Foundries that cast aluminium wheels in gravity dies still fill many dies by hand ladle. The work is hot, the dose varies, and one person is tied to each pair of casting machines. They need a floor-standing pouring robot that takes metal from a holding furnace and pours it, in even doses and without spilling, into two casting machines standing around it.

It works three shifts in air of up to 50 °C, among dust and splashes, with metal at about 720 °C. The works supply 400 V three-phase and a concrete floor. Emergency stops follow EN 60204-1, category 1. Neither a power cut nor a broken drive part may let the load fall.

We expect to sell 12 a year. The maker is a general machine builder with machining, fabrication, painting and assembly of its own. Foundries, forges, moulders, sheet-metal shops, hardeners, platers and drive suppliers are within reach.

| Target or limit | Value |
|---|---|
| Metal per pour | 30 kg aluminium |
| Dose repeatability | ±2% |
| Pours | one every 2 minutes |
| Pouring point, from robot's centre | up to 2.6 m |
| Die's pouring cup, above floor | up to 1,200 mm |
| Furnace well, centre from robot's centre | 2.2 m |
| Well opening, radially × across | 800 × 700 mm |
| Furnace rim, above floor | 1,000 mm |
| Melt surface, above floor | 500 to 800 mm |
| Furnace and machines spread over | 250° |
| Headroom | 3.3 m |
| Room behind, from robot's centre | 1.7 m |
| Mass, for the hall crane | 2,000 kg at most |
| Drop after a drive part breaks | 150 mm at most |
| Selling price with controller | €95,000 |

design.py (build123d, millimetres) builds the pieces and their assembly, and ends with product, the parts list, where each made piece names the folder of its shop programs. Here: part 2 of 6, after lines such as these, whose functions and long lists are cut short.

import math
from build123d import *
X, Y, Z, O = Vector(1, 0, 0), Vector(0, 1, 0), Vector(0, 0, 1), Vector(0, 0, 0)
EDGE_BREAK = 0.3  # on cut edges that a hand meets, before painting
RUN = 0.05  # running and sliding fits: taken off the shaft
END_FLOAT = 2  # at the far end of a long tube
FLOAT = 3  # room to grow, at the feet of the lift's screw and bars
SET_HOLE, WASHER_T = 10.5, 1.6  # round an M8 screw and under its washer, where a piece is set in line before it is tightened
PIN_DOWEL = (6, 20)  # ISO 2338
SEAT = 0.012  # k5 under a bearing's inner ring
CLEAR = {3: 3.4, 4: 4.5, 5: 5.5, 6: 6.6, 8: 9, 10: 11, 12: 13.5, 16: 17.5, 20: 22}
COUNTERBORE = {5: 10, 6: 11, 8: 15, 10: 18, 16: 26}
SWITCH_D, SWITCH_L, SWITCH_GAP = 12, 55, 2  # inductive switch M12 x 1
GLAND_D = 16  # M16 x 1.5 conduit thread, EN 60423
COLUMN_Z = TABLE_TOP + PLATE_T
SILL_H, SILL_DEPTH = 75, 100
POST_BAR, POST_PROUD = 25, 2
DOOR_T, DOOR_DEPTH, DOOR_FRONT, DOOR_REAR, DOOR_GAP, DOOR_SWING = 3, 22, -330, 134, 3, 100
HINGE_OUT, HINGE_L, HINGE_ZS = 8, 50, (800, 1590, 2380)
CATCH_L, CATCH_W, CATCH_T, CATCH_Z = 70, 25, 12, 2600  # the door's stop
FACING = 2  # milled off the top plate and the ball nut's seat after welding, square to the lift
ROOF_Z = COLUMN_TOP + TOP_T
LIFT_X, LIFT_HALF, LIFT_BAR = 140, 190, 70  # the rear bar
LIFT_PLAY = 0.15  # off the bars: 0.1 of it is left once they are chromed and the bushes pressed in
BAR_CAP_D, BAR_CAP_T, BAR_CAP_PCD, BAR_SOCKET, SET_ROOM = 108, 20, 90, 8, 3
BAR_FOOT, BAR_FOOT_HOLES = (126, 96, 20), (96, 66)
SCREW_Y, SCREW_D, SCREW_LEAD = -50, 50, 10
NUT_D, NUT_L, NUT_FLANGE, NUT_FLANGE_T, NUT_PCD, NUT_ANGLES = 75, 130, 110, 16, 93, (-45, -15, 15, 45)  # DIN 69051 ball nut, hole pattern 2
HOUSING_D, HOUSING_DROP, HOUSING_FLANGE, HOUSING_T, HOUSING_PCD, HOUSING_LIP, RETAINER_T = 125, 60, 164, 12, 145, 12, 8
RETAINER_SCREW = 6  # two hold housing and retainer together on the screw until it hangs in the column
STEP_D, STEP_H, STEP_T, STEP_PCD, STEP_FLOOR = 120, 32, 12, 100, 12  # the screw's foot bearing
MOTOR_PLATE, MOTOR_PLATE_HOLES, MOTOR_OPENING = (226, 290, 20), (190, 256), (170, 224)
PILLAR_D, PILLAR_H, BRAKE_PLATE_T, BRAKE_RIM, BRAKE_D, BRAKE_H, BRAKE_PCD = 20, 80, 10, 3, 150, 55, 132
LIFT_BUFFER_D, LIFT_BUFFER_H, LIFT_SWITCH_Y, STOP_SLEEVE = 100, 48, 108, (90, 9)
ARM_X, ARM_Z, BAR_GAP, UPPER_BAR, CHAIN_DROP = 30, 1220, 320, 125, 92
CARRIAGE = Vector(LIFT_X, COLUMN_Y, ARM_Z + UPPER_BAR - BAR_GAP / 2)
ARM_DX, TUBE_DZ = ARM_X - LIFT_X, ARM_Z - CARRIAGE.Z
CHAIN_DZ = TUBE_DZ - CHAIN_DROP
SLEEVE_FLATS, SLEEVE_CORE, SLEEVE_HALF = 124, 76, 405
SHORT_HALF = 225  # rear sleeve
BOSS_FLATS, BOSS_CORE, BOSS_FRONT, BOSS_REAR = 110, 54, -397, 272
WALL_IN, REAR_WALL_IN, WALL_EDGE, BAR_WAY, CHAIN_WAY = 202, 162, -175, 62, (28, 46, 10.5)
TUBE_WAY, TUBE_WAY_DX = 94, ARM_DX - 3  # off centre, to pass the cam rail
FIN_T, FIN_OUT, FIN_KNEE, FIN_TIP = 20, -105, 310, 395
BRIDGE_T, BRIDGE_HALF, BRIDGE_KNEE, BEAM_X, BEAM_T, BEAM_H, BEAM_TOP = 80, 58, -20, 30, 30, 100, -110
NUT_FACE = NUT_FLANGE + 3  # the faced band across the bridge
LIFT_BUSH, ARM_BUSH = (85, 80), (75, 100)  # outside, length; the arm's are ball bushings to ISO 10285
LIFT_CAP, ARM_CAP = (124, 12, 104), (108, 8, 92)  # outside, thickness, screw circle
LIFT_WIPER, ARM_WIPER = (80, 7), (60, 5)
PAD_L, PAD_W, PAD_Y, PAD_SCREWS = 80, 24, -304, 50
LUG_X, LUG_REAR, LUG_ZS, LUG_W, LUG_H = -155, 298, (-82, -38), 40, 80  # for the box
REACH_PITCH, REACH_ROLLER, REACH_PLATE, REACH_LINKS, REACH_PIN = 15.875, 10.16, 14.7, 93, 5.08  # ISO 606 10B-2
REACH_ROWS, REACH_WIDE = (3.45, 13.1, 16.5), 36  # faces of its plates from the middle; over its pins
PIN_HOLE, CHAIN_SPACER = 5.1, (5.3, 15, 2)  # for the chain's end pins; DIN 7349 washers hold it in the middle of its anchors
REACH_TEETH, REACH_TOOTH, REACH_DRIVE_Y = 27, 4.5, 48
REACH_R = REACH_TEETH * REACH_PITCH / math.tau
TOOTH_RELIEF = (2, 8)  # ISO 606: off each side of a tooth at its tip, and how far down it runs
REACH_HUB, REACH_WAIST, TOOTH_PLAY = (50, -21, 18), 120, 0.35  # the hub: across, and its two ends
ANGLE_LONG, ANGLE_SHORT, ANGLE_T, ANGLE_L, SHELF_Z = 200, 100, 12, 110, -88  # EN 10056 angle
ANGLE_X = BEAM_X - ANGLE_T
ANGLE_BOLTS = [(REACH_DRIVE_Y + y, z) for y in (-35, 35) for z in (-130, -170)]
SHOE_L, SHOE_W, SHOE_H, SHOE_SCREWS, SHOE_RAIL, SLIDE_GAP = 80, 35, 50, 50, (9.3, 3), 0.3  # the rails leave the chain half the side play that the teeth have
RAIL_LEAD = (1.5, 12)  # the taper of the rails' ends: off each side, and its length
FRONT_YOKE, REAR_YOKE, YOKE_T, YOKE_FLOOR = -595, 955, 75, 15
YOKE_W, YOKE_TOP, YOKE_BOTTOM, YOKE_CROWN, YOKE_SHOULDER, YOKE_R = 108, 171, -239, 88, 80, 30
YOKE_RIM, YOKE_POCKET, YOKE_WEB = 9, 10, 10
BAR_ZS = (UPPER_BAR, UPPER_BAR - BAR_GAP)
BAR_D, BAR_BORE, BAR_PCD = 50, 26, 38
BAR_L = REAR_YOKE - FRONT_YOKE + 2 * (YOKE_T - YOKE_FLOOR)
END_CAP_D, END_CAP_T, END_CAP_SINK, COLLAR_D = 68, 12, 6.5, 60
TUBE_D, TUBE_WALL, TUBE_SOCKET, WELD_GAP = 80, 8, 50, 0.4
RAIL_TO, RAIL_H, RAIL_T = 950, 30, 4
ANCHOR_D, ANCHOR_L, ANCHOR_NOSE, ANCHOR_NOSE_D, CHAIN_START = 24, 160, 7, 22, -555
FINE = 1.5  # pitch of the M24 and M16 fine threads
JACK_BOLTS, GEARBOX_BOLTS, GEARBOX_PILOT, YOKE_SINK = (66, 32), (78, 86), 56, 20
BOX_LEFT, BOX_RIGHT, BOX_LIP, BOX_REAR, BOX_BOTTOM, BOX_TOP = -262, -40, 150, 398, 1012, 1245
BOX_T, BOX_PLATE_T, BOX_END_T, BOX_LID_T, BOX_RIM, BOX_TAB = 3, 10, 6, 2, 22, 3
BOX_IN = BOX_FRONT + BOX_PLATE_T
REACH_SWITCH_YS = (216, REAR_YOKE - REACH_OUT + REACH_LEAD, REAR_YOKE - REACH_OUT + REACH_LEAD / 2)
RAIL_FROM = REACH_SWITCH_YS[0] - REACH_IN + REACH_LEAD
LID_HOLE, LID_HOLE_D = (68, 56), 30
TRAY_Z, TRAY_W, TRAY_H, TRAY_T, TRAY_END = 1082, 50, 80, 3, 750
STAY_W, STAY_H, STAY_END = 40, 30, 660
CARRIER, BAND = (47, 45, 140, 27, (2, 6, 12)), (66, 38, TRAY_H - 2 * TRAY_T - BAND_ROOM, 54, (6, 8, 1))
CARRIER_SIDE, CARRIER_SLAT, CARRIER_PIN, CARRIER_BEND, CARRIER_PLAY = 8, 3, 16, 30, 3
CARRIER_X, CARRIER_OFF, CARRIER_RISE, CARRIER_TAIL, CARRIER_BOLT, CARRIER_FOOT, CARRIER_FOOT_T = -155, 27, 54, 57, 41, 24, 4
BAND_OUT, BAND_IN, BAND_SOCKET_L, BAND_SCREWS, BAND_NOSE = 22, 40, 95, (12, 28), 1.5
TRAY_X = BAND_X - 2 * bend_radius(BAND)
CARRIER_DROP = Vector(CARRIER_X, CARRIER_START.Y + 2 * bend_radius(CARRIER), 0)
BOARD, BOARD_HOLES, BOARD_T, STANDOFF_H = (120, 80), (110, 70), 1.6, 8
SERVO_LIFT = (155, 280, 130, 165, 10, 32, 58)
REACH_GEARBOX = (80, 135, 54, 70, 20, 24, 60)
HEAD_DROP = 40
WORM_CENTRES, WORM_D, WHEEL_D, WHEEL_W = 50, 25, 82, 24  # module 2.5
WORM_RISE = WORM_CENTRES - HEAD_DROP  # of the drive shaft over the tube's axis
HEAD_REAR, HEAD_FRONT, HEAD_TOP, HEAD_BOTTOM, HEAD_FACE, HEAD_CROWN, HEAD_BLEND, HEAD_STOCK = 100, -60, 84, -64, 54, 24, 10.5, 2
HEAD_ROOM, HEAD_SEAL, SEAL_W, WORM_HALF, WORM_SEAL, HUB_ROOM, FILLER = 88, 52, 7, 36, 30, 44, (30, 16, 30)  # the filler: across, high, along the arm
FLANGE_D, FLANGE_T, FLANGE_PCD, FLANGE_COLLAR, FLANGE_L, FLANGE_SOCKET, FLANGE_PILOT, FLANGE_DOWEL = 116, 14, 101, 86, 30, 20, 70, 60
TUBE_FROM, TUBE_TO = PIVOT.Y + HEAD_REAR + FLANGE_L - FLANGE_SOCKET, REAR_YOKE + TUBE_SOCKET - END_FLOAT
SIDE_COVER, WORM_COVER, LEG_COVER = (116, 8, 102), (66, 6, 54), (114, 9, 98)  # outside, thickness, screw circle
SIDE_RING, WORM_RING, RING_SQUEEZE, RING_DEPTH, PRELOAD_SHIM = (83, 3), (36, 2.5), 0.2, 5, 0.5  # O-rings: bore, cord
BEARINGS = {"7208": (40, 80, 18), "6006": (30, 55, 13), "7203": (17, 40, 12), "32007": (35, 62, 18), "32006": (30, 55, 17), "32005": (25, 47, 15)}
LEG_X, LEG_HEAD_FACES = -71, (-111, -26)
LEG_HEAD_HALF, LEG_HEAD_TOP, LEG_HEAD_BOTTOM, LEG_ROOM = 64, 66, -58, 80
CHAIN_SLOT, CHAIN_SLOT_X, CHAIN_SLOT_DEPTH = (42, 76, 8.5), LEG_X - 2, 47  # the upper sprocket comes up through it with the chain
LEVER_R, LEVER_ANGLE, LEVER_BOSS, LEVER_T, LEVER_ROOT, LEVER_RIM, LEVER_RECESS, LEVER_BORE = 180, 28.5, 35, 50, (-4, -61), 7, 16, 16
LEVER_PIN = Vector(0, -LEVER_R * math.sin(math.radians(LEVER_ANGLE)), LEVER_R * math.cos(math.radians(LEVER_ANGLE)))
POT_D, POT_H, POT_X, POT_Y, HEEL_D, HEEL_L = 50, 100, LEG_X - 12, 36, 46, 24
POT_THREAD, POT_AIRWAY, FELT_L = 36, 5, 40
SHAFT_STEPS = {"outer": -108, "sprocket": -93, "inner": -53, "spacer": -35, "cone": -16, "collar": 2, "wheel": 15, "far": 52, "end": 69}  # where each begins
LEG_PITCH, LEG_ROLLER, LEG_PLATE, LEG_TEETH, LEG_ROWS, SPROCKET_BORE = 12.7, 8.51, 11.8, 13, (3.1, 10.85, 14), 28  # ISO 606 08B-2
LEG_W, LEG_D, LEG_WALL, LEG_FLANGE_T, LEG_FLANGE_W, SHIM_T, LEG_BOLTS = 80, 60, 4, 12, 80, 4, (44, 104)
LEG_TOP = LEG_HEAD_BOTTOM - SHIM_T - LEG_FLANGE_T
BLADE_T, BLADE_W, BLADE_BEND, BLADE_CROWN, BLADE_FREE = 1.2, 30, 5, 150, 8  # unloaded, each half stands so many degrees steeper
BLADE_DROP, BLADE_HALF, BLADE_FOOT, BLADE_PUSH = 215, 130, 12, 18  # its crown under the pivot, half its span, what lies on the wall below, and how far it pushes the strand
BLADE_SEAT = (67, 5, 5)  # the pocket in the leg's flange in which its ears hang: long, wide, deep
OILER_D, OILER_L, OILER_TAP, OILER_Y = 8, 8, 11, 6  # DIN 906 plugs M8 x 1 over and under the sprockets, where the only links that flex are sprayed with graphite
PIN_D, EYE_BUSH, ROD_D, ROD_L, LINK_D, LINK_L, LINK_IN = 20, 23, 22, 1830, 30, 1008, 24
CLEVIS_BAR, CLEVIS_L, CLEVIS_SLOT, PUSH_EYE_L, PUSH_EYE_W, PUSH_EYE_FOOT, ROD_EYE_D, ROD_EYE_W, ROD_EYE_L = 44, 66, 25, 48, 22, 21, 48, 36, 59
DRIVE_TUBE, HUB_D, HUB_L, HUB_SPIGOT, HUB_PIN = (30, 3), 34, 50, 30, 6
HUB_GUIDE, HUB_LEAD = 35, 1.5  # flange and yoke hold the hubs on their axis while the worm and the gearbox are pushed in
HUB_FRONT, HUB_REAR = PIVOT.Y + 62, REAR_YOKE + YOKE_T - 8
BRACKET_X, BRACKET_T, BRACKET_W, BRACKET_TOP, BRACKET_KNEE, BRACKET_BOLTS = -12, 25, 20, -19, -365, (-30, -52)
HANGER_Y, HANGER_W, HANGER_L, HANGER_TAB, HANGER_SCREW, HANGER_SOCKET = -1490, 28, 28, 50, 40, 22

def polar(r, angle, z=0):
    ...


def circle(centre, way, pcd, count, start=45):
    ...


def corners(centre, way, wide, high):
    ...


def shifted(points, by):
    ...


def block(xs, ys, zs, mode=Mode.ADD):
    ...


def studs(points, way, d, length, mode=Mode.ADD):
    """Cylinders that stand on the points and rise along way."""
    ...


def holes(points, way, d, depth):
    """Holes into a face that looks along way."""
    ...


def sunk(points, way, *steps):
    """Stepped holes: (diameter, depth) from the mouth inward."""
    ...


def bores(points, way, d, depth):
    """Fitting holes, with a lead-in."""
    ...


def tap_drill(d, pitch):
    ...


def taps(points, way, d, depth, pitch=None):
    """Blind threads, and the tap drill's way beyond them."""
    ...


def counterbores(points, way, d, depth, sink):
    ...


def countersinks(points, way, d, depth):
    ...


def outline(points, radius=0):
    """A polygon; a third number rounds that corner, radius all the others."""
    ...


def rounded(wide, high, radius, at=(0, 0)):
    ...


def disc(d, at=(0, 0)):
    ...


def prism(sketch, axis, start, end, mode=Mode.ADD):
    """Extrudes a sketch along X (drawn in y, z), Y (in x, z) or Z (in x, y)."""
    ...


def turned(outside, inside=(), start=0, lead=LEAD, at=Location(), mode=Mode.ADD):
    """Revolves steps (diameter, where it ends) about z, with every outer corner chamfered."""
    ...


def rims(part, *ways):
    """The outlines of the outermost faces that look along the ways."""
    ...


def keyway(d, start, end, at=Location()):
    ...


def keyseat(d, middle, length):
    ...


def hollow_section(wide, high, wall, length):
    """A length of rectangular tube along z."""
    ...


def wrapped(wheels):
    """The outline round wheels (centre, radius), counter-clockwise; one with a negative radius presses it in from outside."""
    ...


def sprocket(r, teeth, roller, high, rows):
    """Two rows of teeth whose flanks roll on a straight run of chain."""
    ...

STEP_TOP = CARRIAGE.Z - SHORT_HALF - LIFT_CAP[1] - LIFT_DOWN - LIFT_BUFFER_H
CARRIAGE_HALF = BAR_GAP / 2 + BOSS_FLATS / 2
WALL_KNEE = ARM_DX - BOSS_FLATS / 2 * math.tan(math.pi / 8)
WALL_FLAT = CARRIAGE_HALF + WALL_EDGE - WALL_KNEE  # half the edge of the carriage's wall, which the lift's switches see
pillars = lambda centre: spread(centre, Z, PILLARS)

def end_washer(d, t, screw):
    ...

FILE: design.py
def make_door_stop():
    """About the hinges' axis: it keeps the open door off the carriage's box."""
    face = DOOR_DEPTH - HINGE_OUT + RUN
    opened = [tuple(Vector(-out, -along).rotate(Axis.Z, -DOOR_SWING))[:2] for out, along in ((face + CATCH_W, CATCH_L), (face, CATCH_L), (face, 20))]
    with BuildPart() as stop:
        prism(outline([(HINGE_OUT + 2, 0), (HINGE_OUT + POST_BAR, 0), (HINGE_OUT + POST_BAR, face + CATCH_W, 20), *opened, (HINGE_OUT + 2, opened[-1][1], 4)]), Z, 0, CATCH_T)
    return stop.part


# ================================================================ lift
def make_lift_bar():
    """It hangs from its cap."""
    length = ROOF_Z + BAR_SOCKET - COLUMN_Z - FLOAT
    with BuildPart() as bar:
        turned([(LIFT_BAR - LIFT_PLAY, length)], lead=0.5)
        taps([Z * length], Z, 16, 32)
    return bar.part


def make_bar_cap():
    with BuildPart() as cap:
        turned([(BAR_CAP_D, BAR_CAP_T)], [(LIFT_BAR, BAR_SOCKET), (CLEAR[16], BAR_CAP_T)])
        holes(circle(Z * BAR_CAP_T, Z, BAR_CAP_PCD, 4), Z, SET_HOLE, BAR_CAP_T)
    return cap.part


def make_bar_foot():
    wide, deep, t = BAR_FOOT
    with BuildPart() as foot:
        prism(rounded(wide, deep, 8), Z, 0, t)
        bores([Z * t], Z, LIFT_BAR, t)
        holes(corners(O, Z, *BAR_FOOT_HOLES), -Z, SET_HOLE, t)
    return foot.part


def make_stop_sleeve():
    d, wall = STOP_SLEEVE
    length = STEP_TOP - COLUMN_Z - SILL_H - BAR_FOOT[2]
    with BuildPart() as sleeve:
        turned([(d, length)], [(d - 2 * wall, length)], lead=0)
    return sleeve.part


THRUST_Z = HOUSING_LIP - HOUSING_DROP  # of the screw's bearing pair, from the top plate
retainer_screws = lambda z: circle(Z * z, Z, HOUSING_PCD, 2, 90)


def make_screw_housing():
    with BuildPart() as housing:
        turned([(HOUSING_D, 0), (HOUSING_FLANGE, HOUSING_T)], [(68, THRUST_Z), (BEARINGS["7208"][1], HOUSING_T)], -HOUSING_DROP)
        holes(circle(Z * HOUSING_T, Z, HOUSING_PCD, 6, 0), Z, SET_HOLE, HOUSING_T)
        holes(retainer_screws(HOUSING_T), Z, RETAINER_SCREW, HOUSING_T)
    return housing.part


def make_bearing_retainer():
    _, outside, wide = BEARINGS["7208"]
    with BuildPart() as retainer:
        turned([(outside - 0.2, 0), (HOUSING_FLANGE, RETAINER_T)], [(68, RETAINER_T)], THRUST_Z + 2 * wide - HOUSING_T)
        holes(circle(Z * RETAINER_T, Z, HOUSING_PCD, 6, 0), Z, SET_HOLE, RETAINER_T)
        holes(retainer_screws(RETAINER_T), Z, CLEAR[RETAINER_SCREW], RETAINER_T)
    return retainer.part


def make_step_housing():
    """The bearing's outer ring slides in it, either way."""
    with BuildPart() as housing:
        turned([(STEP_D, STEP_T), (80, STEP_H)], [(48, STEP_FLOOR - FLOAT), (BEARINGS["6006"][1], STEP_H)])
        holes(circle(Z * STEP_T, Z, STEP_PCD, 4), Z, SET_HOLE, STEP_T)
    return housing.part


def make_motor_plate():
    wide, long, t = MOTOR_PLATE
    with BuildPart() as plate:
        prism(rounded(wide, long, 12), Z, 0, t)
        bores([O], -Z, SERVO_LIFT[2], t)
        holes(circle(Z * t, Z, SERVO_LIFT[3], 4), Z, SERVO_LIFT[4], t)
        for p in corners(O, Z, *MOTOR_PLATE_HOLES):  # slots, to tension the belt
            prism(rounded(CLEAR[10] + 8, CLEAR[10], CLEAR[10] / 2 - 0.001, (p.X, p.Y)), Z, 0, t, Mode.SUBTRACT)
    return plate.part


def make_brake_pillar():
    with BuildPart() as pillar:
        turned([(PILLAR_D, PILLAR_H)], [(CLEAR[8], PILLAR_H)], lead=0.5)
    return pillar.part


def make_brake_plate():
    """It lies within the belt's loop: with their leads unplugged, the belt lifts off over brake and encoder while the brake holds the carriage."""
    top = Z * BRAKE_PLATE_T
    with BuildPart() as plate:
        prism(wrapped([(O, BRAKE_D / 2 + BRAKE_RIM)] + [(p, 0.8 * PILLAR_D) for p in pillars(O)]), Z, 0, BRAKE_PLATE_T)
        holes([top], Z, 44, BRAKE_PLATE_T)
        holes(pillars(top), Z, CLEAR[8], BRAKE_PLATE_T)
        holes(circle(top, Z, BRAKE_PCD, 3, 0), Z, 6, BRAKE_PLATE_T)
    return plate.part


# ================================================================ carriage: a weldment, its seats bored in line after welding
SLEEVE_ENDS = [(Vector(0, y, side * half), Z * side) for y, half in ((-LIFT_HALF, SLEEVE_HALF), (LIFT_HALF, SHORT_HALF)) for side in (-1, 1)]
BOSS_ENDS = [(Vector(ARM_DX, y, side * BAR_GAP / 2), Y * math.copysign(1, y)) for y in (BOSS_FRONT, BOSS_REAR) for side in (-1, 1)]
NUT_SEAT = Vector(0, SCREW_Y, SHORT_HALF - FACING)
NUT_BOLTS = [NUT_SEAT + polar(NUT_PCD / 2, a + side) for a in NUT_ANGLES for side in (0, 180)]
NUT_NIPPLE = Vector(-NUT_FLANGE / 2, 0, NUT_FLANGE_T / 2)
PAD_Z = BOSS_FLATS / 2 - BAR_GAP / 2
PAD_HOLES = [Vector(ARM_DX, PAD_Y + side * PAD_SCREWS / 2, PAD_Z) for side in (-1, 1)]
LUG_HOLES = [Vector(LUG_X, LUG_REAR, z) for z in LUG_ZS]
ANGLE_HOLES = [Vector(ANGLE_X, y, z) for y, z in ANGLE_BOLTS]
half_flat = lambda flats: flats / 2 * math.tan(math.pi / 8)
SLEEVE_FLAT, SLEEVE_IN, SLEEVE_OUT = half_flat(SLEEVE_FLATS), LIFT_HALF - SLEEVE_FLATS / 2, LIFT_HALF + SLEEVE_FLATS / 2
BOSS_L = -BOSS_FRONT - SLEEVE_OUT


def octagon(flats):
    a, b = flats / 2, half_flat(flats)
    return outline([(side * u, side * v) for side in (1, -1) for u, v in ((a, -b), (a, b), (b, a), (-b, a))])


def bush_seats(mouths, way, bush, cap):
    bores(mouths, way, *bush)
    taps([p for mouth in mouths for p in circle(mouth, way, cap[2], 4)], way, 6, 15)


def sleeve(half):
    with BuildPart() as part:
        prism(octagon(SLEEVE_FLATS), Z, -half, half)
        chamfer(rims(part, Z, -Z), EDGE_BREAK)
        holes([Z * half], Z, SLEEVE_CORE, 2 * half)
        for way in (Z, -Z):
            bush_seats([way * half], way, LIFT_BUSH, LIFT_CAP)
    return part.part


def make_front_sleeve():
    return sleeve(SLEEVE_HALF)


def make_rear_sleeve():
    return sleeve(SHORT_HALF)


def make_upper_boss():
    """z = 0 on the front wall."""
    with BuildPart() as boss:
        prism(octagon(BOSS_FLATS), Z, 0, BOSS_L)
        holes([Z * BOSS_L], Z, BOSS_CORE, BOSS_L)
        bush_seats([Z * BOSS_L], Z, ARM_BUSH, ARM_CAP)
    return boss.part


def make_lower_boss():
    with BuildPart() as boss:
        add(make_upper_boss())
        taps([(0, BOSS_FLATS / 2, -SLEEVE_OUT - p.Y) for p in PAD_HOLES], Y, 5, 12)
    return boss.part


def carriage_wall(edge, start, end):
    """Walls, bridge and beam are drawn in the carriage's coordinates."""
    half = [(edge, CARRIAGE_HALF), (WALL_KNEE, CARRIAGE_HALF), (WALL_EDGE, WALL_FLAT)]
    prism(outline(half + [(x, -z) for x, z in half[::-1]]), Y, start, end)
    prism(disc(TUBE_WAY, (TUBE_WAY_DX, TUBE_DZ)), Y, start, end, Mode.SUBTRACT)
    prism(rounded(*CHAIN_WAY, (ARM_DX, CHAIN_DZ)), Y, start, end, Mode.SUBTRACT)


def front_wall_blank():
    with BuildPart() as blank:
        carriage_wall(-SLEEVE_FLAT, -SLEEVE_OUT, -WALL_IN)
        holes([(ARM_DX, -WALL_IN, side * BAR_GAP / 2) for side in (-1, 1)], Y, BAR_WAY, SLEEVE_OUT - WALL_IN)
    return blank.part


def make_front_wall():
    """Its edge is fitted to two flats of the sleeve."""
    with BuildPart() as wall:
        add(front_wall_blank())
        chamfer([edge for edge in rims(wall, Y, -Y) if edge.center().X < -SLEEVE_FLATS / 2], EDGE_BREAK)
        prism(Pos(0, -LIFT_HALF) * octagon(SLEEVE_FLATS), Z, -CARRIAGE_HALF, CARRIAGE_HALF, Mode.SUBTRACT)
    return wall.part


def rear_wall_blank():
    """The ways of tube and chain are open toward the sleeve."""
    mouths, (wide, high, radius) = [point for point, way in BOSS_ENDS if way.Y > 0], CHAIN_WAY
    left, low, top = ARM_DX - wide / 2, CHAIN_DZ - high / 2, TUBE_DZ + TUBE_WAY / 2
    with BuildPart() as wall:
        carriage_wall(-SLEEVE_FLATS / 2, REAR_WALL_IN, BOSS_REAR)
        prism(outline([(0, low), (left, low, radius), (left, TUBE_DZ), (TUBE_WAY_DX, top), (0, top)]), Y, REAR_WALL_IN, BOSS_REAR, Mode.SUBTRACT)
        holes(mouths, Y, BOSS_CORE, BOSS_REAR - REAR_WALL_IN)
        bush_seats(mouths, Y, ARM_BUSH, ARM_CAP)
    return wall.part


def make_rear_wall():
    with BuildPart() as wall:
        add(rear_wall_blank())
        chamfer(rims(wall, Y, -Y), EDGE_BREAK)
    return wall.part


def make_nut_bridge():
    flare = BRIDGE_HALF - SLEEVE_FLAT
    half = [(SLEEVE_FLAT, -SLEEVE_IN), (BRIDGE_HALF, flare - SLEEVE_IN), (BRIDGE_HALF, BRIDGE_KNEE), (SLEEVE_FLAT, BRIDGE_KNEE + flare), (SLEEVE_FLAT, SLEEVE_IN)]
    with BuildPart() as bridge:
        prism(outline(half + [(-x, y) for x, y in half[::-1]]), Z, SHORT_HALF - BRIDGE_T, SHORT_HALF)
        prism(rounded(2 * BRIDGE_HALF, NUT_FACE, 0, (0, SCREW_Y)), Z, NUT_SEAT.Z, SHORT_HALF, Mode.SUBTRACT)
        bores([NUT_SEAT], Z, NUT_D, BRIDGE_T)
        taps(NUT_BOLTS, Z, 10, 22)
    return bridge.part


BEAM_HALF = SLEEVE_IN + BEAM_X + BEAM_T / 2 - SLEEVE_FLAT


def make_lower_beam():
    """Its mitred ends lie on the sleeves."""
    half = [(BEAM_X + BEAM_T * k, BEAM_HALF + BEAM_T * (k - 0.5)) for k in (0, 1)]
    with BuildPart() as beam:
        prism(outline(half + [(x, -y) for x, y in half[::-1]]), Z, BEAM_TOP - BEAM_H, BEAM_TOP)
        holes(shifted(ANGLE_HOLES, X * ANGLE_T), -X, 10, BEAM_T)
    return beam.part


def make_fin():
    """Drawn in the carriage's x and z."""
    with BuildPart() as fin:
        prism(outline([(-SLEEVE_FLATS / 2, CARRIAGE_HALF), (-SLEEVE_FLATS / 2, FIN_TIP), (FIN_OUT, FIN_KNEE), (FIN_OUT, CARRIAGE_HALF)]), Z, -FIN_T / 2, FIN_T / 2)
    return fin.part


def make_box_lug():
    with BuildPart() as lug:
        prism(rounded(LUG_W, LUG_H, 0, (LUG_X, sum(LUG_ZS) / 2)), Y, BOSS_REAR, LUG_REAR)
        holes(LUG_HOLES, Y, 12, LUG_REAR - BOSS_REAR)
    return lug.part


def wiper_cap(bar, cap, wiper):
    d, t, pcd = cap
    with BuildPart() as part:
        turned([(d, t)], [wiper, (bar + 2, t)], lead=0.5)
        countersinks(circle(Z * t, Z, pcd, 4), Z, 6, t)
    return part.part


def make_lift_cap():
    return wiper_cap(LIFT_BAR, LIFT_CAP, LIFT_WIPER)


def make_arm_cap():
    return wiper_cap(BAR_D, ARM_CAP, ARM_WIPER)


def make_chain_pad():
    high = CHAIN_DZ - REACH_WIDE / 2 - SLIDE_GAP - PAD_Z
    with BuildPart() as pad:
        prism(rounded(PAD_W, PAD_L, 6), Z, 0, high)
        counterbores([(0, side * PAD_SCREWS / 2, high) for side in (-1, 1)], Z, 5, high, high - 15)
    return pad.part


REACH_DRIVE = Vector(ARM_DX + REACH_R, REACH_DRIVE_Y, SHELF_Z)
SHOE = Vector(ARM_DX - REACH_ROLLER / 2 - SLIDE_GAP - SHOE_W / 2, REACH_DRIVE_Y, SHELF_Z)
SHOE_HOLES = [Y * side * SHOE_SCREWS / 2 for side in (-1, 1)]


def make_reach_bracket():
    """In the carriage's coordinates."""
    heel = BEAM_X
    with BuildPart() as bracket:
        prism(outline([(heel, SHELF_Z), (heel - ANGLE_LONG, SHELF_Z), (heel - ANGLE_LONG, SHELF_Z - ANGLE_T), (ANGLE_X, SHELF_Z - ANGLE_T), (ANGLE_X, SHELF_Z - ANGLE_SHORT), (heel, SHELF_Z - ANGLE_SHORT)]), Y, REACH_DRIVE_Y - ANGLE_L / 2, REACH_DRIVE_Y + ANGLE_L / 2)
        bores([REACH_DRIVE - Z * ANGLE_T], -Z, REACH_GEARBOX[2], 4)
        holes([REACH_DRIVE], Z, 36, ANGLE_T)
        holes(circle(REACH_DRIVE, Z, REACH_GEARBOX[3], 4), Z, CLEAR[6], ANGLE_T)
        holes(shifted(SHOE_HOLES, SHOE), Z, 8, ANGLE_T)
        holes(ANGLE_HOLES, -X, CLEAR[10], ANGLE_T)
    return bracket.part


def make_chain_shoe():
    """The chain's rollers roll on its two rails, which hold its plates level with the teeth."""
    (wide, high), (off, long), rollers = SHOE_RAIL, RAIL_LEAD, sum(REACH_ROWS[:2]) / 2
    side = [(-SHOE_L / 2, wide / 2 - off), (long - SHOE_L / 2, wide / 2), (SHOE_L / 2 - long, wide / 2), (SHOE_L / 2, wide / 2 - off)]
    rails = [Pos(0, CHAIN_DZ - SHELF_Z + row * rollers) * outline(side + [(y, -z) for y, z in side[::-1]]) for row in (-1, 1)]
    with BuildPart() as shoe:
        prism(rounded(SHOE_W, SHOE_L, 8), Z, 0, SHOE_H)
        prism(rounded(2 * SHOE_L, 4 * SHOE_H, 0) - rails, X, SHOE_W / 2 - high, SHOE_W, Mode.SUBTRACT)
        counterbores(shifted(SHOE_HOLES, Z * SHOE_H), Z, 8, SHOE_H, SHOE_H - 35)
    return shoe.part


def make_reach_sprocket():
    """A pin gear: its flanks are involutes of the pitch circle, so they push the straight chain along, not away, with 1.6 teeth in mesh. z = 0 in the middle of the chain."""
    (off, deep), tip = TOOTH_RELIEF, REACH_R + REACH_TOOTH
    sides = [(row * (REACH_ROWS[k] + way * TOOTH_PLAY), row * way) for row in (-1, 1) for k, way in ((0, 1), (1, -1))]
    with BuildPart() as wheel:
        turned([(REACH_HUB[0], REACH_HUB[2])], start=REACH_HUB[1], lead=0)
        turned([(REACH_WAIST, REACH_ROWS[1] - 1)], start=1 - REACH_ROWS[1], lead=0)
        sprocket(REACH_R, REACH_TEETH, REACH_ROLLER, REACH_TOOTH, REACH_ROWS)
        for z, inward in sides:
            revolve(Plane.XZ * outline([(tip - deep, z), (tip + deep, z - inward * off), (tip + deep, z + 2 * inward * off)]), Axis.Z, mode=Mode.SUBTRACT)
        holes([Z * REACH_HUB[2]], Z, REACH_GEARBOX[4], REACH_HUB[2] - REACH_HUB[1])
        keyway(REACH_GEARBOX[4], *REACH_HUB[1:])
    return wheel.part


# ================================================================ box on the carriage; its plates are drawn in the robot's x and y, or x and z
BOX_MID = Vector((BOX_LEFT + BOX_RIGHT) / 2, (BOX_IN + BOX_REAR) / 2, 0)
BOX_WIDE, BOX_DEEP = BOX_RIGHT - BOX_LEFT, BOX_REAR - BOX_IN
BOX_HIGH = BOX_TOP - BOX_BOTTOM - 2 * BOX_END_T
LID_SCREWS = corners(O, Z, BOX_WIDE - BOX_RIM - 4, BOX_DEEP - BOX_RIM - 4)
BOX_SWITCHES = [Vector(-BOX_WIDE / 2, BOX_REAR - y, ARM_Z - BOX_BOTTOM - BOX_END_T) for y in REACH_SWITCH_YS]
CARRIER_FEET = corners(O, Z, CARRIER[2] + CARRIER_FOOT, 26)
CARRIER_WAY = (CARRIER[2] - 2 * CARRIER_SIDE, CARRIER[1] - 2 * CARRIER_SLAT)


def make_box_plate():
    left, tab = BOX_LEFT + BOX_T, (CARRIAGE.Z + LUG_ZS[0] - 18, CARRIAGE.Z + LUG_ZS[1] + 18)
    with BuildPart() as plate:
        prism(outline([(left, BOX_BOTTOM), (BOX_RIGHT, BOX_BOTTOM), (BOX_RIGHT, tab[0], 5), (BOX_TAB, tab[0], 8), (BOX_TAB, tab[1], 8), (BOX_RIGHT, tab[1], 5), (BOX_RIGHT, BOX_TOP), (left, BOX_TOP)]), Z, 0, BOX_PLATE_T)
        holes([((CARRIAGE + p).X, (CARRIAGE + p).Z, BOX_PLATE_T) for p in LUG_HOLES], Z, CLEAR[12], BOX_PLATE_T)
    return plate.part


def make_box_shell():
    """An L in plan: its back lies on y = 0, its side reaches past the front plate."""
    half, long, z0 = BOX_WIDE / 2, BOX_REAR - BOX_LIP, BOX_BOTTOM + BOX_END_T
    with BuildPart() as shell:
        prism(outline([(BOX_T - half, 0), (half, 0, 2 * BOX_T), (half, long), (half - BOX_T, long), (half - BOX_T, BOX_T, BOX_T), (BOX_T - half, BOX_T)]), Z, 0, BOX_HIGH)
        prism(rounded(TRAY_W - 14, TRAY_H - 10, 5, (BOX_MID.X - TRAY_X, TRAY_Z - z0)), Y, 0, BOX_T, Mode.SUBTRACT)
    return shell.part


def make_box_cheek():
    """The side toward the arm, in the shell's coordinates."""
    with BuildPart() as cheek:
        block((-BOX_WIDE / 2, BOX_T - BOX_WIDE / 2), (0, BOX_DEEP), (0, BOX_HIGH))
        holes(BOX_SWITCHES, -X, SWITCH_D, BOX_T)
    return cheek.part


def box_end():
    x, y = BOX_WIDE / 2, BOX_DEEP / 2
    return outline([(-x, -y), (x, -y), (x, y), (-x, y, 2 * BOX_T)])


def make_box_top():
    with BuildPart() as top:
        prism(box_end(), Z, 0, BOX_END_T)
        prism(rounded(*CARRIER_WAY, 5, tuple(CARRIER_DROP - BOX_MID)[:2]), Z, 0, BOX_END_T, Mode.SUBTRACT)
        holes(shifted(CARRIER_FEET, CARRIER_DROP - BOX_MID), -Z, 6, BOX_END_T)
    return top.part


def make_box_rim():
    with BuildPart() as rim:
        prism(box_end(), Z, 0, BOX_END_T)
        prism(rounded(BOX_WIDE - 2 * BOX_RIM, BOX_DEEP - 2 * BOX_RIM, 10), Z, 0, BOX_END_T, Mode.SUBTRACT)
        holes(LID_SCREWS, -Z, 5, BOX_END_T)
    return rim.part


def make_box_lid():
    with BuildPart() as lid:
        prism(box_end(), Z, 0, BOX_LID_T)
        holes(LID_SCREWS, -Z, CLEAR[5], BOX_LID_T)
        holes([LID_HOLE], -Z, LID_HOLE_D, BOX_LID_T)
        holes(corners(O, Z, *BOARD_HOLES), -Z, 4.2, BOX_LID_T)  # clinch standoffs
    return lid.part


def make_probe_board():
    with BuildPart() as board:
        prism(rounded(*BOARD, 0), Z, 0, BOARD_T)
        holes(corners(O, Z, *BOARD_HOLES), -Z, 3.2, BOARD_T)
    return board.part


def band_end(length):
    """The band's end is screwed down on its floor, which is +y."""
    with BuildPart() as duct:
        hollow_section(TRAY_W, TRAY_H, TRAY_T, length)
        holes([(0, TRAY_H / 2, length - z) for z in BAND_SCREWS], Y, CLEAR[5], TRAY_T)
    return duct.part


def make_tray():
    with BuildPart() as tray:
        add(band_end(TRAY_END - BOX_REAR))
        chamfer(tray.faces().filter_by(Axis.Z).edges(), EDGE_BREAK)
    return tray.part


def make_band_socket():
    return band_end(BAND_SOCKET_L)


def make_tray_stay():
    with BuildPart() as stay:
        hollow_section(STAY_W, STAY_H, 2, STAY_END - BOX_REAR)
    return stay.part


# ================================================================ arm; the yokes are drawn about the tube's axis, y = 0 toward the carriage
def yoke_outline(inset=0):
    half, crown = YOKE_W / 2 - inset, YOKE_CROWN / 2 - inset
    return outline([(side * x, z, r) for side in (1, -1) for x, z, r in [(half, YOKE_BOTTOM + inset, half - 0.5), (half, YOKE_SHOULDER, 200), (crown, YOKE_TOP - inset, YOKE_R - inset)][::side]])

def yoke(way):
    """way: from the carriage outward."""
    with BuildPart() as part:
        prism(yoke_outline(), Y, 0, way.Y * YOKE_T)
        bores([Z * z for z in BAR_ZS], -way, BAR_D, YOKE_T - YOKE_FLOOR)
        for z in BAR_ZS:
            holes([Z * z], -way, BAR_BORE, YOKE_T)
            holes(circle(Z * z + way * YOKE_T, way, BAR_PCD, 4), way, CLEAR[6], YOKE_FLOOR)
        holes([-Z * CHAIN_DROP], -way, ANCHOR_D + 1, YOKE_T)
    return part.part


def yoke_pockets(start, end, screws=()):
    """Between the rim, the middle web and the bosses of bars, tube, anchor and screws."""
    with BuildSketch(mode=Mode.PRIVATE) as pockets:
        add(yoke_outline(YOKE_RIM))
        for at, d in [((0, z), END_CAP_D + 4) for z in BAR_ZS] + [((0, 0), TUBE_D + 16), ((0, -CHAIN_DROP), 52)] + [((p.X, p.Z), COUNTERBORE[8] + 5) for p in screws]:
            with Locations(at):
                Circle(d / 2, mode=Mode.SUBTRACT)
        Rectangle(YOKE_WEB, 4 * BAR_GAP, mode=Mode.SUBTRACT)
    for pocket in pockets.faces().filter_by(lambda face: face.area > 500):
        with BuildSketch(mode=Mode.PRIVATE) as sketch:
            add(pocket)
            offset(amount=-6.5)
            offset(amount=6.5)
        prism(sketch.sketch, Y, start, end, Mode.SUBTRACT)


def yoke_edges(part):
    """The outlines of both faces, and the mouths of the pockets in front."""
    mouths = [wire for wire in part.faces().sort_by(Axis.Y)[0].inner_wires() if len(wire.edges()) > 2]
    return rims(part, Y, -Y) + [edge for wire in mouths for edge in wire.edges()]


def make_front_yoke():
    with BuildPart() as part:
        add(yoke(-Y))
        bores([O], Y, TUBE_D + WELD_GAP, YOKE_T)
        yoke_pockets(-YOKE_T, YOKE_POCKET - YOKE_T)
        chamfer(yoke_edges(part), EDGE_BREAK)
    return part.part


REAR_BOLTS = corners(Z * UPPER_BAR, Y, *JACK_BOLTS) + corners(Z * WORM_RISE, Y, *GEARBOX_BOLTS)


def make_rear_yoke():
    with BuildPart() as part:
        add(yoke(Y))
        bores([O], -Y, TUBE_D + WELD_GAP, TUBE_SOCKET)
        bores([Vector(0, YOKE_T, WORM_RISE)], Y, GEARBOX_PILOT, 6)
        holes([Vector(0, YOKE_T, WORM_RISE)], Y, HUB_GUIDE, YOKE_T - TUBE_SOCKET)
        counterbores(REAR_BOLTS, -Y, 8, YOKE_T, YOKE_SINK)
        yoke_pockets(0, YOKE_POCKET, REAR_BOLTS)
        chamfer(yoke_edges(part), EDGE_BREAK)
    return part.part


def make_guide_bar():
    with BuildPart() as bar:
        turned([(BAR_D - RUN, BAR_L)], lead=0.5)
        holes([O], -Z, BAR_BORE, BAR_L)
        taps(circle(O, Z, BAR_PCD, 4), -Z, 6, 18)
        taps(circle(Z * BAR_L, Z, BAR_PCD, 4), Z, 6, 18)
    return bar.part


def end_cap(bore, spigot):
    with BuildPart() as cap:
        turned([(BAR_BORE - RUN, 0), (END_CAP_D, END_CAP_T)], [(bore, END_CAP_T)], -spigot, 0.5)
        counterbores(circle(Z * END_CAP_T, Z, BAR_PCD, 4), Z, 6, END_CAP_T, END_CAP_SINK)
    return cap.part


def make_rod_guide():
    return end_cap(ROD_D, YOKE_FLOOR - 1)


def make_cable_cap():
    return end_cap(GLAND_D, 4)


def make_arm_tube():
    """z runs from the head to the rear yoke; -y is its underside."""
    length = TUBE_TO - TUBE_FROM
    with BuildPart() as tube:
        turned([(TUBE_D, length)], [(TUBE_D - 2 * TUBE_WALL, length)], lead=0)
        holes([(0, -TUBE_D / 2, HANGER_Y - HANGER_SCREW - TUBE_FROM)], -Y, 6, 2 * TUBE_WALL)
    return tube.part


def make_cam_rail():
    with BuildPart() as rail:
        prism(rounded(RAIL_T, RAIL_H, 0), Z, 0, RAIL_TO - RAIL_FROM)
    return rail.part


def tube_flange_blank():
    with BuildPart() as blank:
        turned([(FLANGE_PILOT - RUN, 0), (FLANGE_D, FLANGE_T), (FLANGE_COLLAR, FLANGE_L)], [(0, FLANGE_L - FLANGE_SOCKET), (TUBE_D + WELD_GAP, FLANGE_L)], -4, 0.5)
    return blank.part


def make_tube_flange():
    """-y is up."""
    with BuildPart() as flange:
        add(tube_flange_blank())
        holes([(0, -WORM_RISE, FLANGE_L)], Z, HUB_GUIDE, 2 * FLANGE_L)
        holes(circle(Z * FLANGE_T, Z, FLANGE_PCD, 6, 30), Z, CLEAR[8], FLANGE_T)
        holes([polar(FLANGE_PCD / 2, FLANGE_DOWEL)], -Z, PIN_DOWEL[0], FLANGE_T)
    return flange.part


def make_chain_anchor():
    """z = 0 on the chain's end pin."""
    with BuildPart() as anchor:
        turned([(ANCHOR_NOSE_D, 15), (ANCHOR_D, ANCHOR_L)], start=-ANCHOR_NOSE, lead=1.2)
        holes([X * ANCHOR_D], X, PIN_HOLE, 2 * ANCHOR_D)
    return anchor.part


def make_push_rod():
    with BuildPart() as rod:
        turned([(ROD_D - RUN, ROD_L)], lead=0.5)
        taps([O], -Z, 12, 28)
        taps([Z * ROD_L], Z, 12, 28)
    return rod.part


def eye_outline(d, wide, length):
    """Round about the pin, with a shank along the first axis."""
    with BuildSketch() as sketch:
        Circle(d / 2)
        Rectangle(length, wide, align=(Align.MIN, Align.CENTER))
        if wide < d:
            fillet([v for v in sketch.vertices() if 0 < v.X < d / 2 and abs(v.Y) > 1], 12)
    return sketch.sketch


def make_push_eye():
    """The pin's axis is z, the rod lies along x."""
    half = CLEVIS_BAR / 2
    with BuildPart() as eye:
        prism(eye_outline(CLEVIS_BAR, CLEVIS_BAR, PUSH_EYE_L), Z, -PUSH_EYE_W / 2, PUSH_EYE_W / 2)
        block((PUSH_EYE_L - PUSH_EYE_FOOT, PUSH_EYE_L), (-half, half), (-half, half))
        bores([Z * PUSH_EYE_W / 2], Z, EYE_BUSH, PUSH_EYE_W)
        taps([X * PUSH_EYE_L], X, 12, 23)
    return eye.part


def make_clevis():
    half, gap = CLEVIS_BAR / 2, PUSH_EYE_W / 2 + 0.2
    with BuildPart() as clevis:
        prism(eye_outline(CLEVIS_BAR, CLEVIS_BAR, CLEVIS_L), Z, -half, half)
        block((-half, CLEVIS_SLOT), (-half, half), (-gap, gap), Mode.SUBTRACT)
        bores([Z * half], Z, PIN_D, CLEVIS_BAR)
        holes([X * CLEVIS_L], X, ANCHOR_D, CLEVIS_L - CLEVIS_SLOT)
    return clevis.part


def make_clevis_pin():
    length = CLEVIS_BAR - 0.1
    with BuildPart() as pin:
        turned([(28, 0), (PIN_D - RUN, length)], start=-5)
        taps([Z * length], Z, 8, 17)
    return pin.part


LINK_ROD_L = LINK_L - CLEVIS_L - ROD_EYE_L + 2 * LINK_IN
LINK_THREAD = LINK_IN + 16


def make_link_rod():
    relief = LINK_THREAD + 4
    with BuildPart() as rod:
        turned([(ANCHOR_D, relief), (LINK_D, LINK_ROD_L - relief), (ANCHOR_D, LINK_ROD_L)], lead=1.2)
        for z in (LINK_THREAD, LINK_ROD_L - relief):
            turned([(ANCHOR_D + 1, z + 4)], [(ANCHOR_D - 2.3, z + 4)], z, 0, mode=Mode.SUBTRACT)
    return rod.part


def make_rod_eye():
    with BuildPart() as eye:
        prism(eye_outline(ROD_EYE_D, ROD_EYE_W, ROD_EYE_L), Z, -ROD_EYE_W / 2, ROD_EYE_W / 2)
        bores([Z * ROD_EYE_W / 2], Z, EYE_BUSH, ROD_EYE_W)
        taps([X * ROD_EYE_L], X, ANCHOR_D, LINK_IN + 5, FINE)
    return eye.part


LEVER_END = ARM_X - ROD_EYE_W / 2 - 0.5


def make_lever_pin():
    """z = 0 on the lever's inner face."""
    tip = LEG_HEAD_FACES[0] + 1 - LEVER_END
    with BuildPart() as pin:
        turned([(LEVER_BORE - RUN, 0), (PIN_D - RUN, ROD_EYE_W + 1), (32, ROD_EYE_W + 7)], start=tip, lead=0.5)
        taps([Z * tip], -Z, 10, 24)
    return pin.part


DRIVE_SHAFT_L = HUB_REAR - END_FLOAT - HUB_FRONT - 2 * HUB_L


def make_drive_shaft():
    d, wall = DRIVE_TUBE
    with BuildPart() as shaft:
        turned([(d, DRIVE_SHAFT_L)], [(d - 2 * wall, DRIVE_SHAFT_L)], lead=0)
        holes([(0, d, z) for z in (HUB_SPIGOT / 2, DRIVE_SHAFT_L - HUB_SPIGOT / 2)], Y, HUB_PIN, 2 * d)
    return shaft.part


def make_shaft_hub():
    d, wall = DRIVE_TUBE
    length = HUB_L + HUB_SPIGOT
    with BuildPart() as hub:
        turned([(HUB_D, HUB_L), (d - 2 * wall - 0.2, length)], [(16, length)], lead=HUB_LEAD)
        keyway(16, 0, length)
        holes([(0, d, HUB_L + HUB_SPIGOT / 2)], Y, HUB_PIN, 2 * d)
    return hub.part


# ================================================================ head and leg, about the pivot; x is the robot's
WORM, TUBE_END = Vector(ARM_X, 0, WORM_CENTRES), Vector(ARM_X, HEAD_REAR, HEAD_DROP)
FLANGE_BOLTS = circle(TUBE_END, Y, FLANGE_PCD, 6, 30)
HEAD_DOWEL = circle(TUBE_END, Y, FLANGE_PCD, 1, -FLANGE_DOWEL)
BRACKET_HOLES = [Vector(BRACKET_X + BRACKET_T / 2, HEAD_REAR, z) for z in BRACKET_BOLTS]
FILLER_AT = Vector(ARM_X, FILLER[2], HEAD_TOP)


def head_profile():
    """In y and z, with stock on the faces that take the tube and the worm's cover."""
    rear, front, crown = HEAD_REAR + HEAD_STOCK, HEAD_FRONT - HEAD_STOCK, HEAD_DROP + FLANGE_D / 2 + HEAD_STOCK
    step = [(HEAD_REAR - HEAD_CROWN, crown), (HEAD_REAR - HEAD_CROWN, HEAD_TOP, HEAD_BLEND)]
    return outline([(rear, HEAD_BOTTOM), (rear, crown), *step, (front, HEAD_TOP, 4), (front, HEAD_BOTTOM, SIDE_COVER[0] / 2)])


def head_end():
    """In x and z: the crown follows the tube's flange."""
    with BuildSketch() as end:
        add(rounded(2 * HEAD_FACE + 20, HEAD_TOP - HEAD_BOTTOM, 0, (ARM_X, (HEAD_TOP + HEAD_BOTTOM) / 2)))
        add(disc(FLANGE_D, (ARM_X, HEAD_DROP)))
        fillet([v for v in end.vertices() if abs(v.Y - HEAD_TOP) < 0.01 and abs(v.X - ARM_X) < HEAD_FACE], HEAD_BLEND)
    return end.sketch


def make_head_box():
    # filled to the worm with fluid gear grease; cut from thick plate
    face, front, rear = X * (ARM_X + HEAD_FACE), WORM + Y * HEAD_FRONT, WORM + Y * HEAD_REAR
    _, worm_seat, wide = BEARINGS["7203"]
    with BuildPart() as box:
        prism(head_profile(), X, ARM_X - HEAD_FACE, ARM_X + HEAD_FACE)
        prism(head_end(), Y, HEAD_FRONT, HEAD_REAR, Mode.INTERSECT)
        bores([face], X, HEAD_ROOM, face.X - SHAFT_STEPS["collar"])
        holes([face], X, BEARINGS["32007"][1], face.X - SHAFT_STEPS["cone"])
        holes([face], X, HEAD_SEAL, 2 * HEAD_FACE)
        bores([front], -Y, worm_seat, WORM_HALF + wide - HEAD_FRONT)
        holes([rear], Y, WORM_SEAL, HEAD_REAR)
        holes([rear], Y, HUB_ROOM, HEAD_REAR - WORM_HALF - wide - 10)
        bores([TUBE_END], Y, FLANGE_PILOT, 5)
        bores(HEAD_DOWEL, Y, PIN_DOWEL[0], PIN_DOWEL[1] / 2)
        taps(circle(face, X, SIDE_COVER[2], 4), X, 6, 14)
        taps(circle(front, Y, WORM_COVER[2], 4), -Y, 5, 12)
        taps(FLANGE_BOLTS + BRACKET_HOLES, Y, 8, 18)
        holes([FILLER_AT], Z, 10, HEAD_TOP - WORM_CENTRES)
        chamfer(rims(box, X, -X, Y), EDGE_BREAK)
    return box.part


def cover(size, spigot, reach, inside):
    """z = 0 on the housing's face; the spigot reaches into it."""
    d, t, _ = size
    turned([(spigot - RUN, 0), (d, t)], inside + [(0, t)], -reach)


def ring_groove(bore, ring):
    """An O-ring's groove in a cover's spigot: its diameter and its two flanks."""
    half = round(0.66 * ring[1], 1)
    return bore - 2 * (1 - RING_SQUEEZE) * ring[1], -RING_DEPTH - half, -RING_DEPTH + half


def grooved(bore, ring):
    d, start, end = ring_groove(bore, ring)
    turned([(bore + 1, end)], [(d, end)], start, 0, mode=Mode.SUBTRACT)


def make_side_cover():
    reach = ARM_X + HEAD_FACE - SHAFT_STEPS["far"]
    _, outside, wide = BEARINGS["32006"]
    with BuildPart() as part:
        cover(SIDE_COVER, HEAD_ROOM, reach, [(outside, wide + PRELOAD_SHIM - reach), (outside - 8, wide - reach + 4)])
        grooved(HEAD_ROOM, SIDE_RING)
        holes(circle(Z * SIDE_COVER[1], Z, SIDE_COVER[2], 4), Z, CLEAR[6], SIDE_COVER[1])
    return part.part


def make_worm_cover():
    _, outside, wide = BEARINGS["7203"]
    reach = -HEAD_FRONT - WORM_HALF - wide - PRELOAD_SHIM
    with BuildPart() as part:
        cover(WORM_COVER, outside, reach, [(outside - 8, 2 - reach)])
        grooved(outside, WORM_RING)
        holes(circle(Z * WORM_COVER[1], Z, WORM_COVER[2], 4), Z, CLEAR[5], WORM_COVER[1])
    return part.part


def make_leg_cover():
    reach = SHAFT_STEPS["sprocket"] - LEG_HEAD_FACES[0]
    _, outside, wide = BEARINGS["32005"]
    with BuildPart() as part:
        cover(LEG_COVER, LEG_ROOM, reach, [(outside, wide + PRELOAD_SHIM - reach), (outside - 8, 4)])
        countersinks(circle(Z * LEG_COVER[1], Z, LEG_COVER[2], 4, 0), Z, 5, LEG_COVER[1])
    return part.part


SPROCKET_KEY, WHEEL_KEY, WORM_KEY, KEY_L = LEG_X - 1, 33, 18, 28


def make_head_shaft():
    """z is the robot's x."""
    at = SHAFT_STEPS
    with BuildPart() as shaft:
        turned([(25 + SEAT, at["sprocket"] + 0.3), (SPROCKET_BORE - 0.02, at["inner"] + 0.3), (35 + SEAT, at["collar"]), (42, at["wheel"]), (30 + SEAT, at["end"])], start=at["outer"] + 0.5, lead=0.5)
        keyseat(SPROCKET_BORE, SPROCKET_KEY, KEY_L)
        keyseat(30, WHEEL_KEY, KEY_L)
        taps([Z * (at["outer"] + 0.5)], -Z, 8, 17)
    return shaft.part


def make_seal_sleeve():
    length = SHAFT_STEPS["cone"] - SHAFT_STEPS["spacer"]
    with BuildPart() as sleeve:
        turned([(42, length)], [(35.1, length)], lead=0.5)
    return sleeve.part


def make_head_washer():
    return end_washer(32, 6, 8)


POT, OILER = Vector(POT_X, POT_Y, LEG_HEAD_TOP), Vector(LEG_X, OILER_Y, LEG_HEAD_TOP)
leg_bolts = lambda z: corners((LEG_X, 0, z), Z, *LEG_BOLTS)
LEG_R, LEG_FRONT = LEG_PITCH / 2 / math.sin(math.pi / LEG_TEETH), LEG_WALL - LEG_W / 2
BLADE_NOSE = BLADE_PUSH - LEG_R - LEG_PLATE / 2  # where the blade meets the chain, in y
CHAIN_JACKS = [Y * side * LEG_BOLTS[1] / 2 for side in (-1, 1)]


def lever_outline(inset=0):
    along = LEVER_PIN.normalized()
    side = Vector(0, along.Z, -along.Y) * (LEVER_BOSS / 2 - 0.5 - inset)
    top, foot = LEVER_PIN - along * 3 * inset, LEG_HEAD_TOP + inset
    points = [(LEVER_ROOT[0] - 1.9 * inset, foot), tuple(top + side)[1:], tuple(top - side)[1:], (LEVER_ROOT[1] + 0.6 * inset, foot)]
    return outline(points, 4.5 if inset else 0)


def make_lever():
    # lever, boss and heel are welded to the leg's head
    face, eye = LEG_HEAD_FACES[0], tuple(LEVER_PIN)[1:]
    with BuildPart() as lever:
        prism(lever_outline() + disc(LEVER_BOSS, eye), X, face, face + LEVER_T)
        prism(lever_outline(LEVER_RIM), X, face, face + LEVER_RECESS, Mode.SUBTRACT)
        holes([LEVER_PIN + X * face], -X, LEVER_BORE, LEVER_T)
    return lever.part


def make_lever_boss():
    length = LEVER_END - LEG_HEAD_FACES[0] - LEVER_T
    with BuildPart() as boss:
        studs([O], Z, LEVER_BOSS, length)
        bores([Z * length], Z, LEVER_BORE, length)
    return boss.part


def make_heel():
    with BuildPart() as heel:
        studs([O], Z, HEEL_D, HEEL_L)
    return heel.part


def oil_way(point, way, depth):
    core = tap_drill(OILER_D, 1)
    sunk([point], way, (OILER_D, 0), (OILER_D, OILER_TAP), (core, OILER_TAP), (core, depth))


def make_leg_head():
    face = X * LEG_HEAD_FACES[0]
    with BuildPart() as head:
        prism(rounded(2 * LEG_HEAD_HALF, LEG_HEAD_TOP - LEG_HEAD_BOTTOM, 3, (0, (LEG_HEAD_TOP + LEG_HEAD_BOTTOM) / 2)), X, *LEG_HEAD_FACES)
        prism(rounded(*CHAIN_SLOT, (CHAIN_SLOT_X, 0)), Z, LEG_HEAD_BOTTOM, LEG_HEAD_BOTTOM + CHAIN_SLOT_DEPTH, Mode.SUBTRACT)
        bores([face], -X, LEG_ROOM, CHAIN_SLOT_X + CHAIN_SLOT[0] / 2 - face.X)
        holes([face], -X, BEARINGS["32007"][1], SHAFT_STEPS["spacer"] - face.X)
        holes([face], -X, HEAD_SEAL + 2, SHAFT_STEPS["spacer"] + 1 - face.X)
        bores([X * LEG_HEAD_FACES[1]], X, HEAD_SEAL, LEG_HEAD_FACES[1] - SHAFT_STEPS["spacer"])
        taps(circle(face, X, LEG_COVER[2], 4, 0), -X, 5, 12)
        taps(leg_bolts(LEG_HEAD_BOTTOM), -Z, 10, 27)
        taps([POT], Z, GLAND_D, 14, FINE)
        holes([POT], Z, POT_AIRWAY, POT.Z)
        oil_way(OILER, Z, LEG_HEAD_TOP)
    return head.part


def make_breather_pot():
    """The closed leg breathes through its felt as it heats and cools. The leg holds no oil: its chain runs in graphite, which is renewed through two plugs."""
    core, floor = tap_drill(POT_THREAD, FINE), POT_H - 14
    with BuildPart() as pot:
        turned([(GLAND_D, 0), (POT_D, POT_H - 6)], start=-12, lead=1)
        sunk([Z * (POT_H - 6)], Z, (POT_THREAD, 0), (POT_THREAD, 20), (core, 20), (core, floor), (POT_AIRWAY, floor), (POT_AIRWAY, POT_H + 6))
        turned([(GLAND_D + 1, 0)], [(GLAND_D - 2.3, 0)], -3, 0, mode=Mode.SUBTRACT)
    return pot.part


def make_pot_lid():
    with BuildPart() as lid:
        turned([(POT_THREAD, 0), (POT_D, 6)], start=-13, lead=1.2)
        turned([(POT_THREAD + 1, 0)], [(POT_THREAD - 2.3, 0)], -3, 0, mode=Mode.SUBTRACT)
        holes([Z * 6], Z, POT_AIRWAY, 19)  # vent
    return lid.part


def make_leg_flange():
    with BuildPart() as flange:
        prism(rounded(LEG_FLANGE_W, 2 * LEG_HEAD_HALF, 5), Z, 0, LEG_FLANGE_T)
        prism(rounded(CHAIN_SLOT[0], LEG_W - 2 * LEG_WALL, 4, (CHAIN_SLOT_X - LEG_X, 0)), Z, 0, LEG_FLANGE_T, Mode.SUBTRACT)
        prism(rounded(*BLADE_SEAT[:2], 2.2, (0, LEG_FRONT + BLADE_T / 2)), Z, LEG_FLANGE_T - BLADE_SEAT[2], LEG_FLANGE_T, Mode.SUBTRACT)
        holes(corners(O, Z, *LEG_BOLTS), -Z, CLEAR[10], LEG_FLANGE_T)
        holes(CHAIN_JACKS, -Z, 8, LEG_FLANGE_T)
    return flange.part


def make_tension_shim():
    """One of two halves. With the leg's screws slack, two jack screws draw the chain straight, and packs 0.5 thinner than the gap, smeared with exhaust paste, slide in from front and back; a pack of 2 to 10 is drawn as one sheet."""
    (wide, long), half = LEG_BOLTS, LEG_FLANGE_W / 2
    with BuildPart() as shim:
        prism(outline([(-half, 0.2), (half, 0.2), (half, LEG_HEAD_HALF, 5), (-half, LEG_HEAD_HALF, 5)]), Z, 0, SHIM_T)
        block((-wide / 2, wide / 2), (0, CHAIN_SLOT[1] / 2), (0, SHIM_T), Mode.SUBTRACT)
        for x, d in ((-wide / 2, CLEAR[10]), (0, CLEAR[8]), (wide / 2, CLEAR[10])):
            prism(rounded(d, long + d, d / 2 - 0.5, (x, 0)), Z, 0, SHIM_T, Mode.SUBTRACT)
    return shim.part


def make_chain_blade():
    """In the leg's y and z. It hangs by its ears, which the front shim covers, and its foot slides on the tube's front wall."""
    wide, high = BLADE_SEAT[0] - 2 * SLIDE_GAP, BLADE_SEAT[2] - SLIDE_GAP
    ears = LEG_TOP + LEG_FLANGE_T - BLADE_SEAT[2]
    face = LEG_FRONT + BLADE_T
    centre = Vector(BLADE_HALF, BLADE_NOSE - BLADE_CROWN - face)  # of the crown, from a knee
    slope = math.atan2(centre.Y, centre.X) + math.asin(BLADE_CROWN / centre.length)
    peak = face + BLADE_HALF * math.tan(slope)
    knee, end = BLADE_T * math.tan(slope / 2), -BLADE_DROP - BLADE_HALF - BLADE_FOOT
    inner = [(face, ears + high), (face, BLADE_HALF - BLADE_DROP, BLADE_BEND), (peak, -BLADE_DROP, BLADE_CROWN), (face, -BLADE_HALF - BLADE_DROP, BLADE_BEND), (face, end)]
    outer = [(LEG_FRONT, end), (LEG_FRONT, knee - BLADE_HALF - BLADE_DROP, BLADE_BEND + BLADE_T), (peak - BLADE_T / math.cos(slope), -BLADE_DROP, BLADE_CROWN - BLADE_T), (LEG_FRONT, BLADE_HALF - BLADE_DROP - knee, BLADE_BEND + BLADE_T), (LEG_FRONT, ears + high)]
    with BuildPart() as blade:
        prism(outline(inner + outer), X, -BLADE_W / 2, BLADE_W / 2)
        block((-wide / 2, wide / 2), (LEG_FRONT, face), (ears, ears + high))
    return blade.part
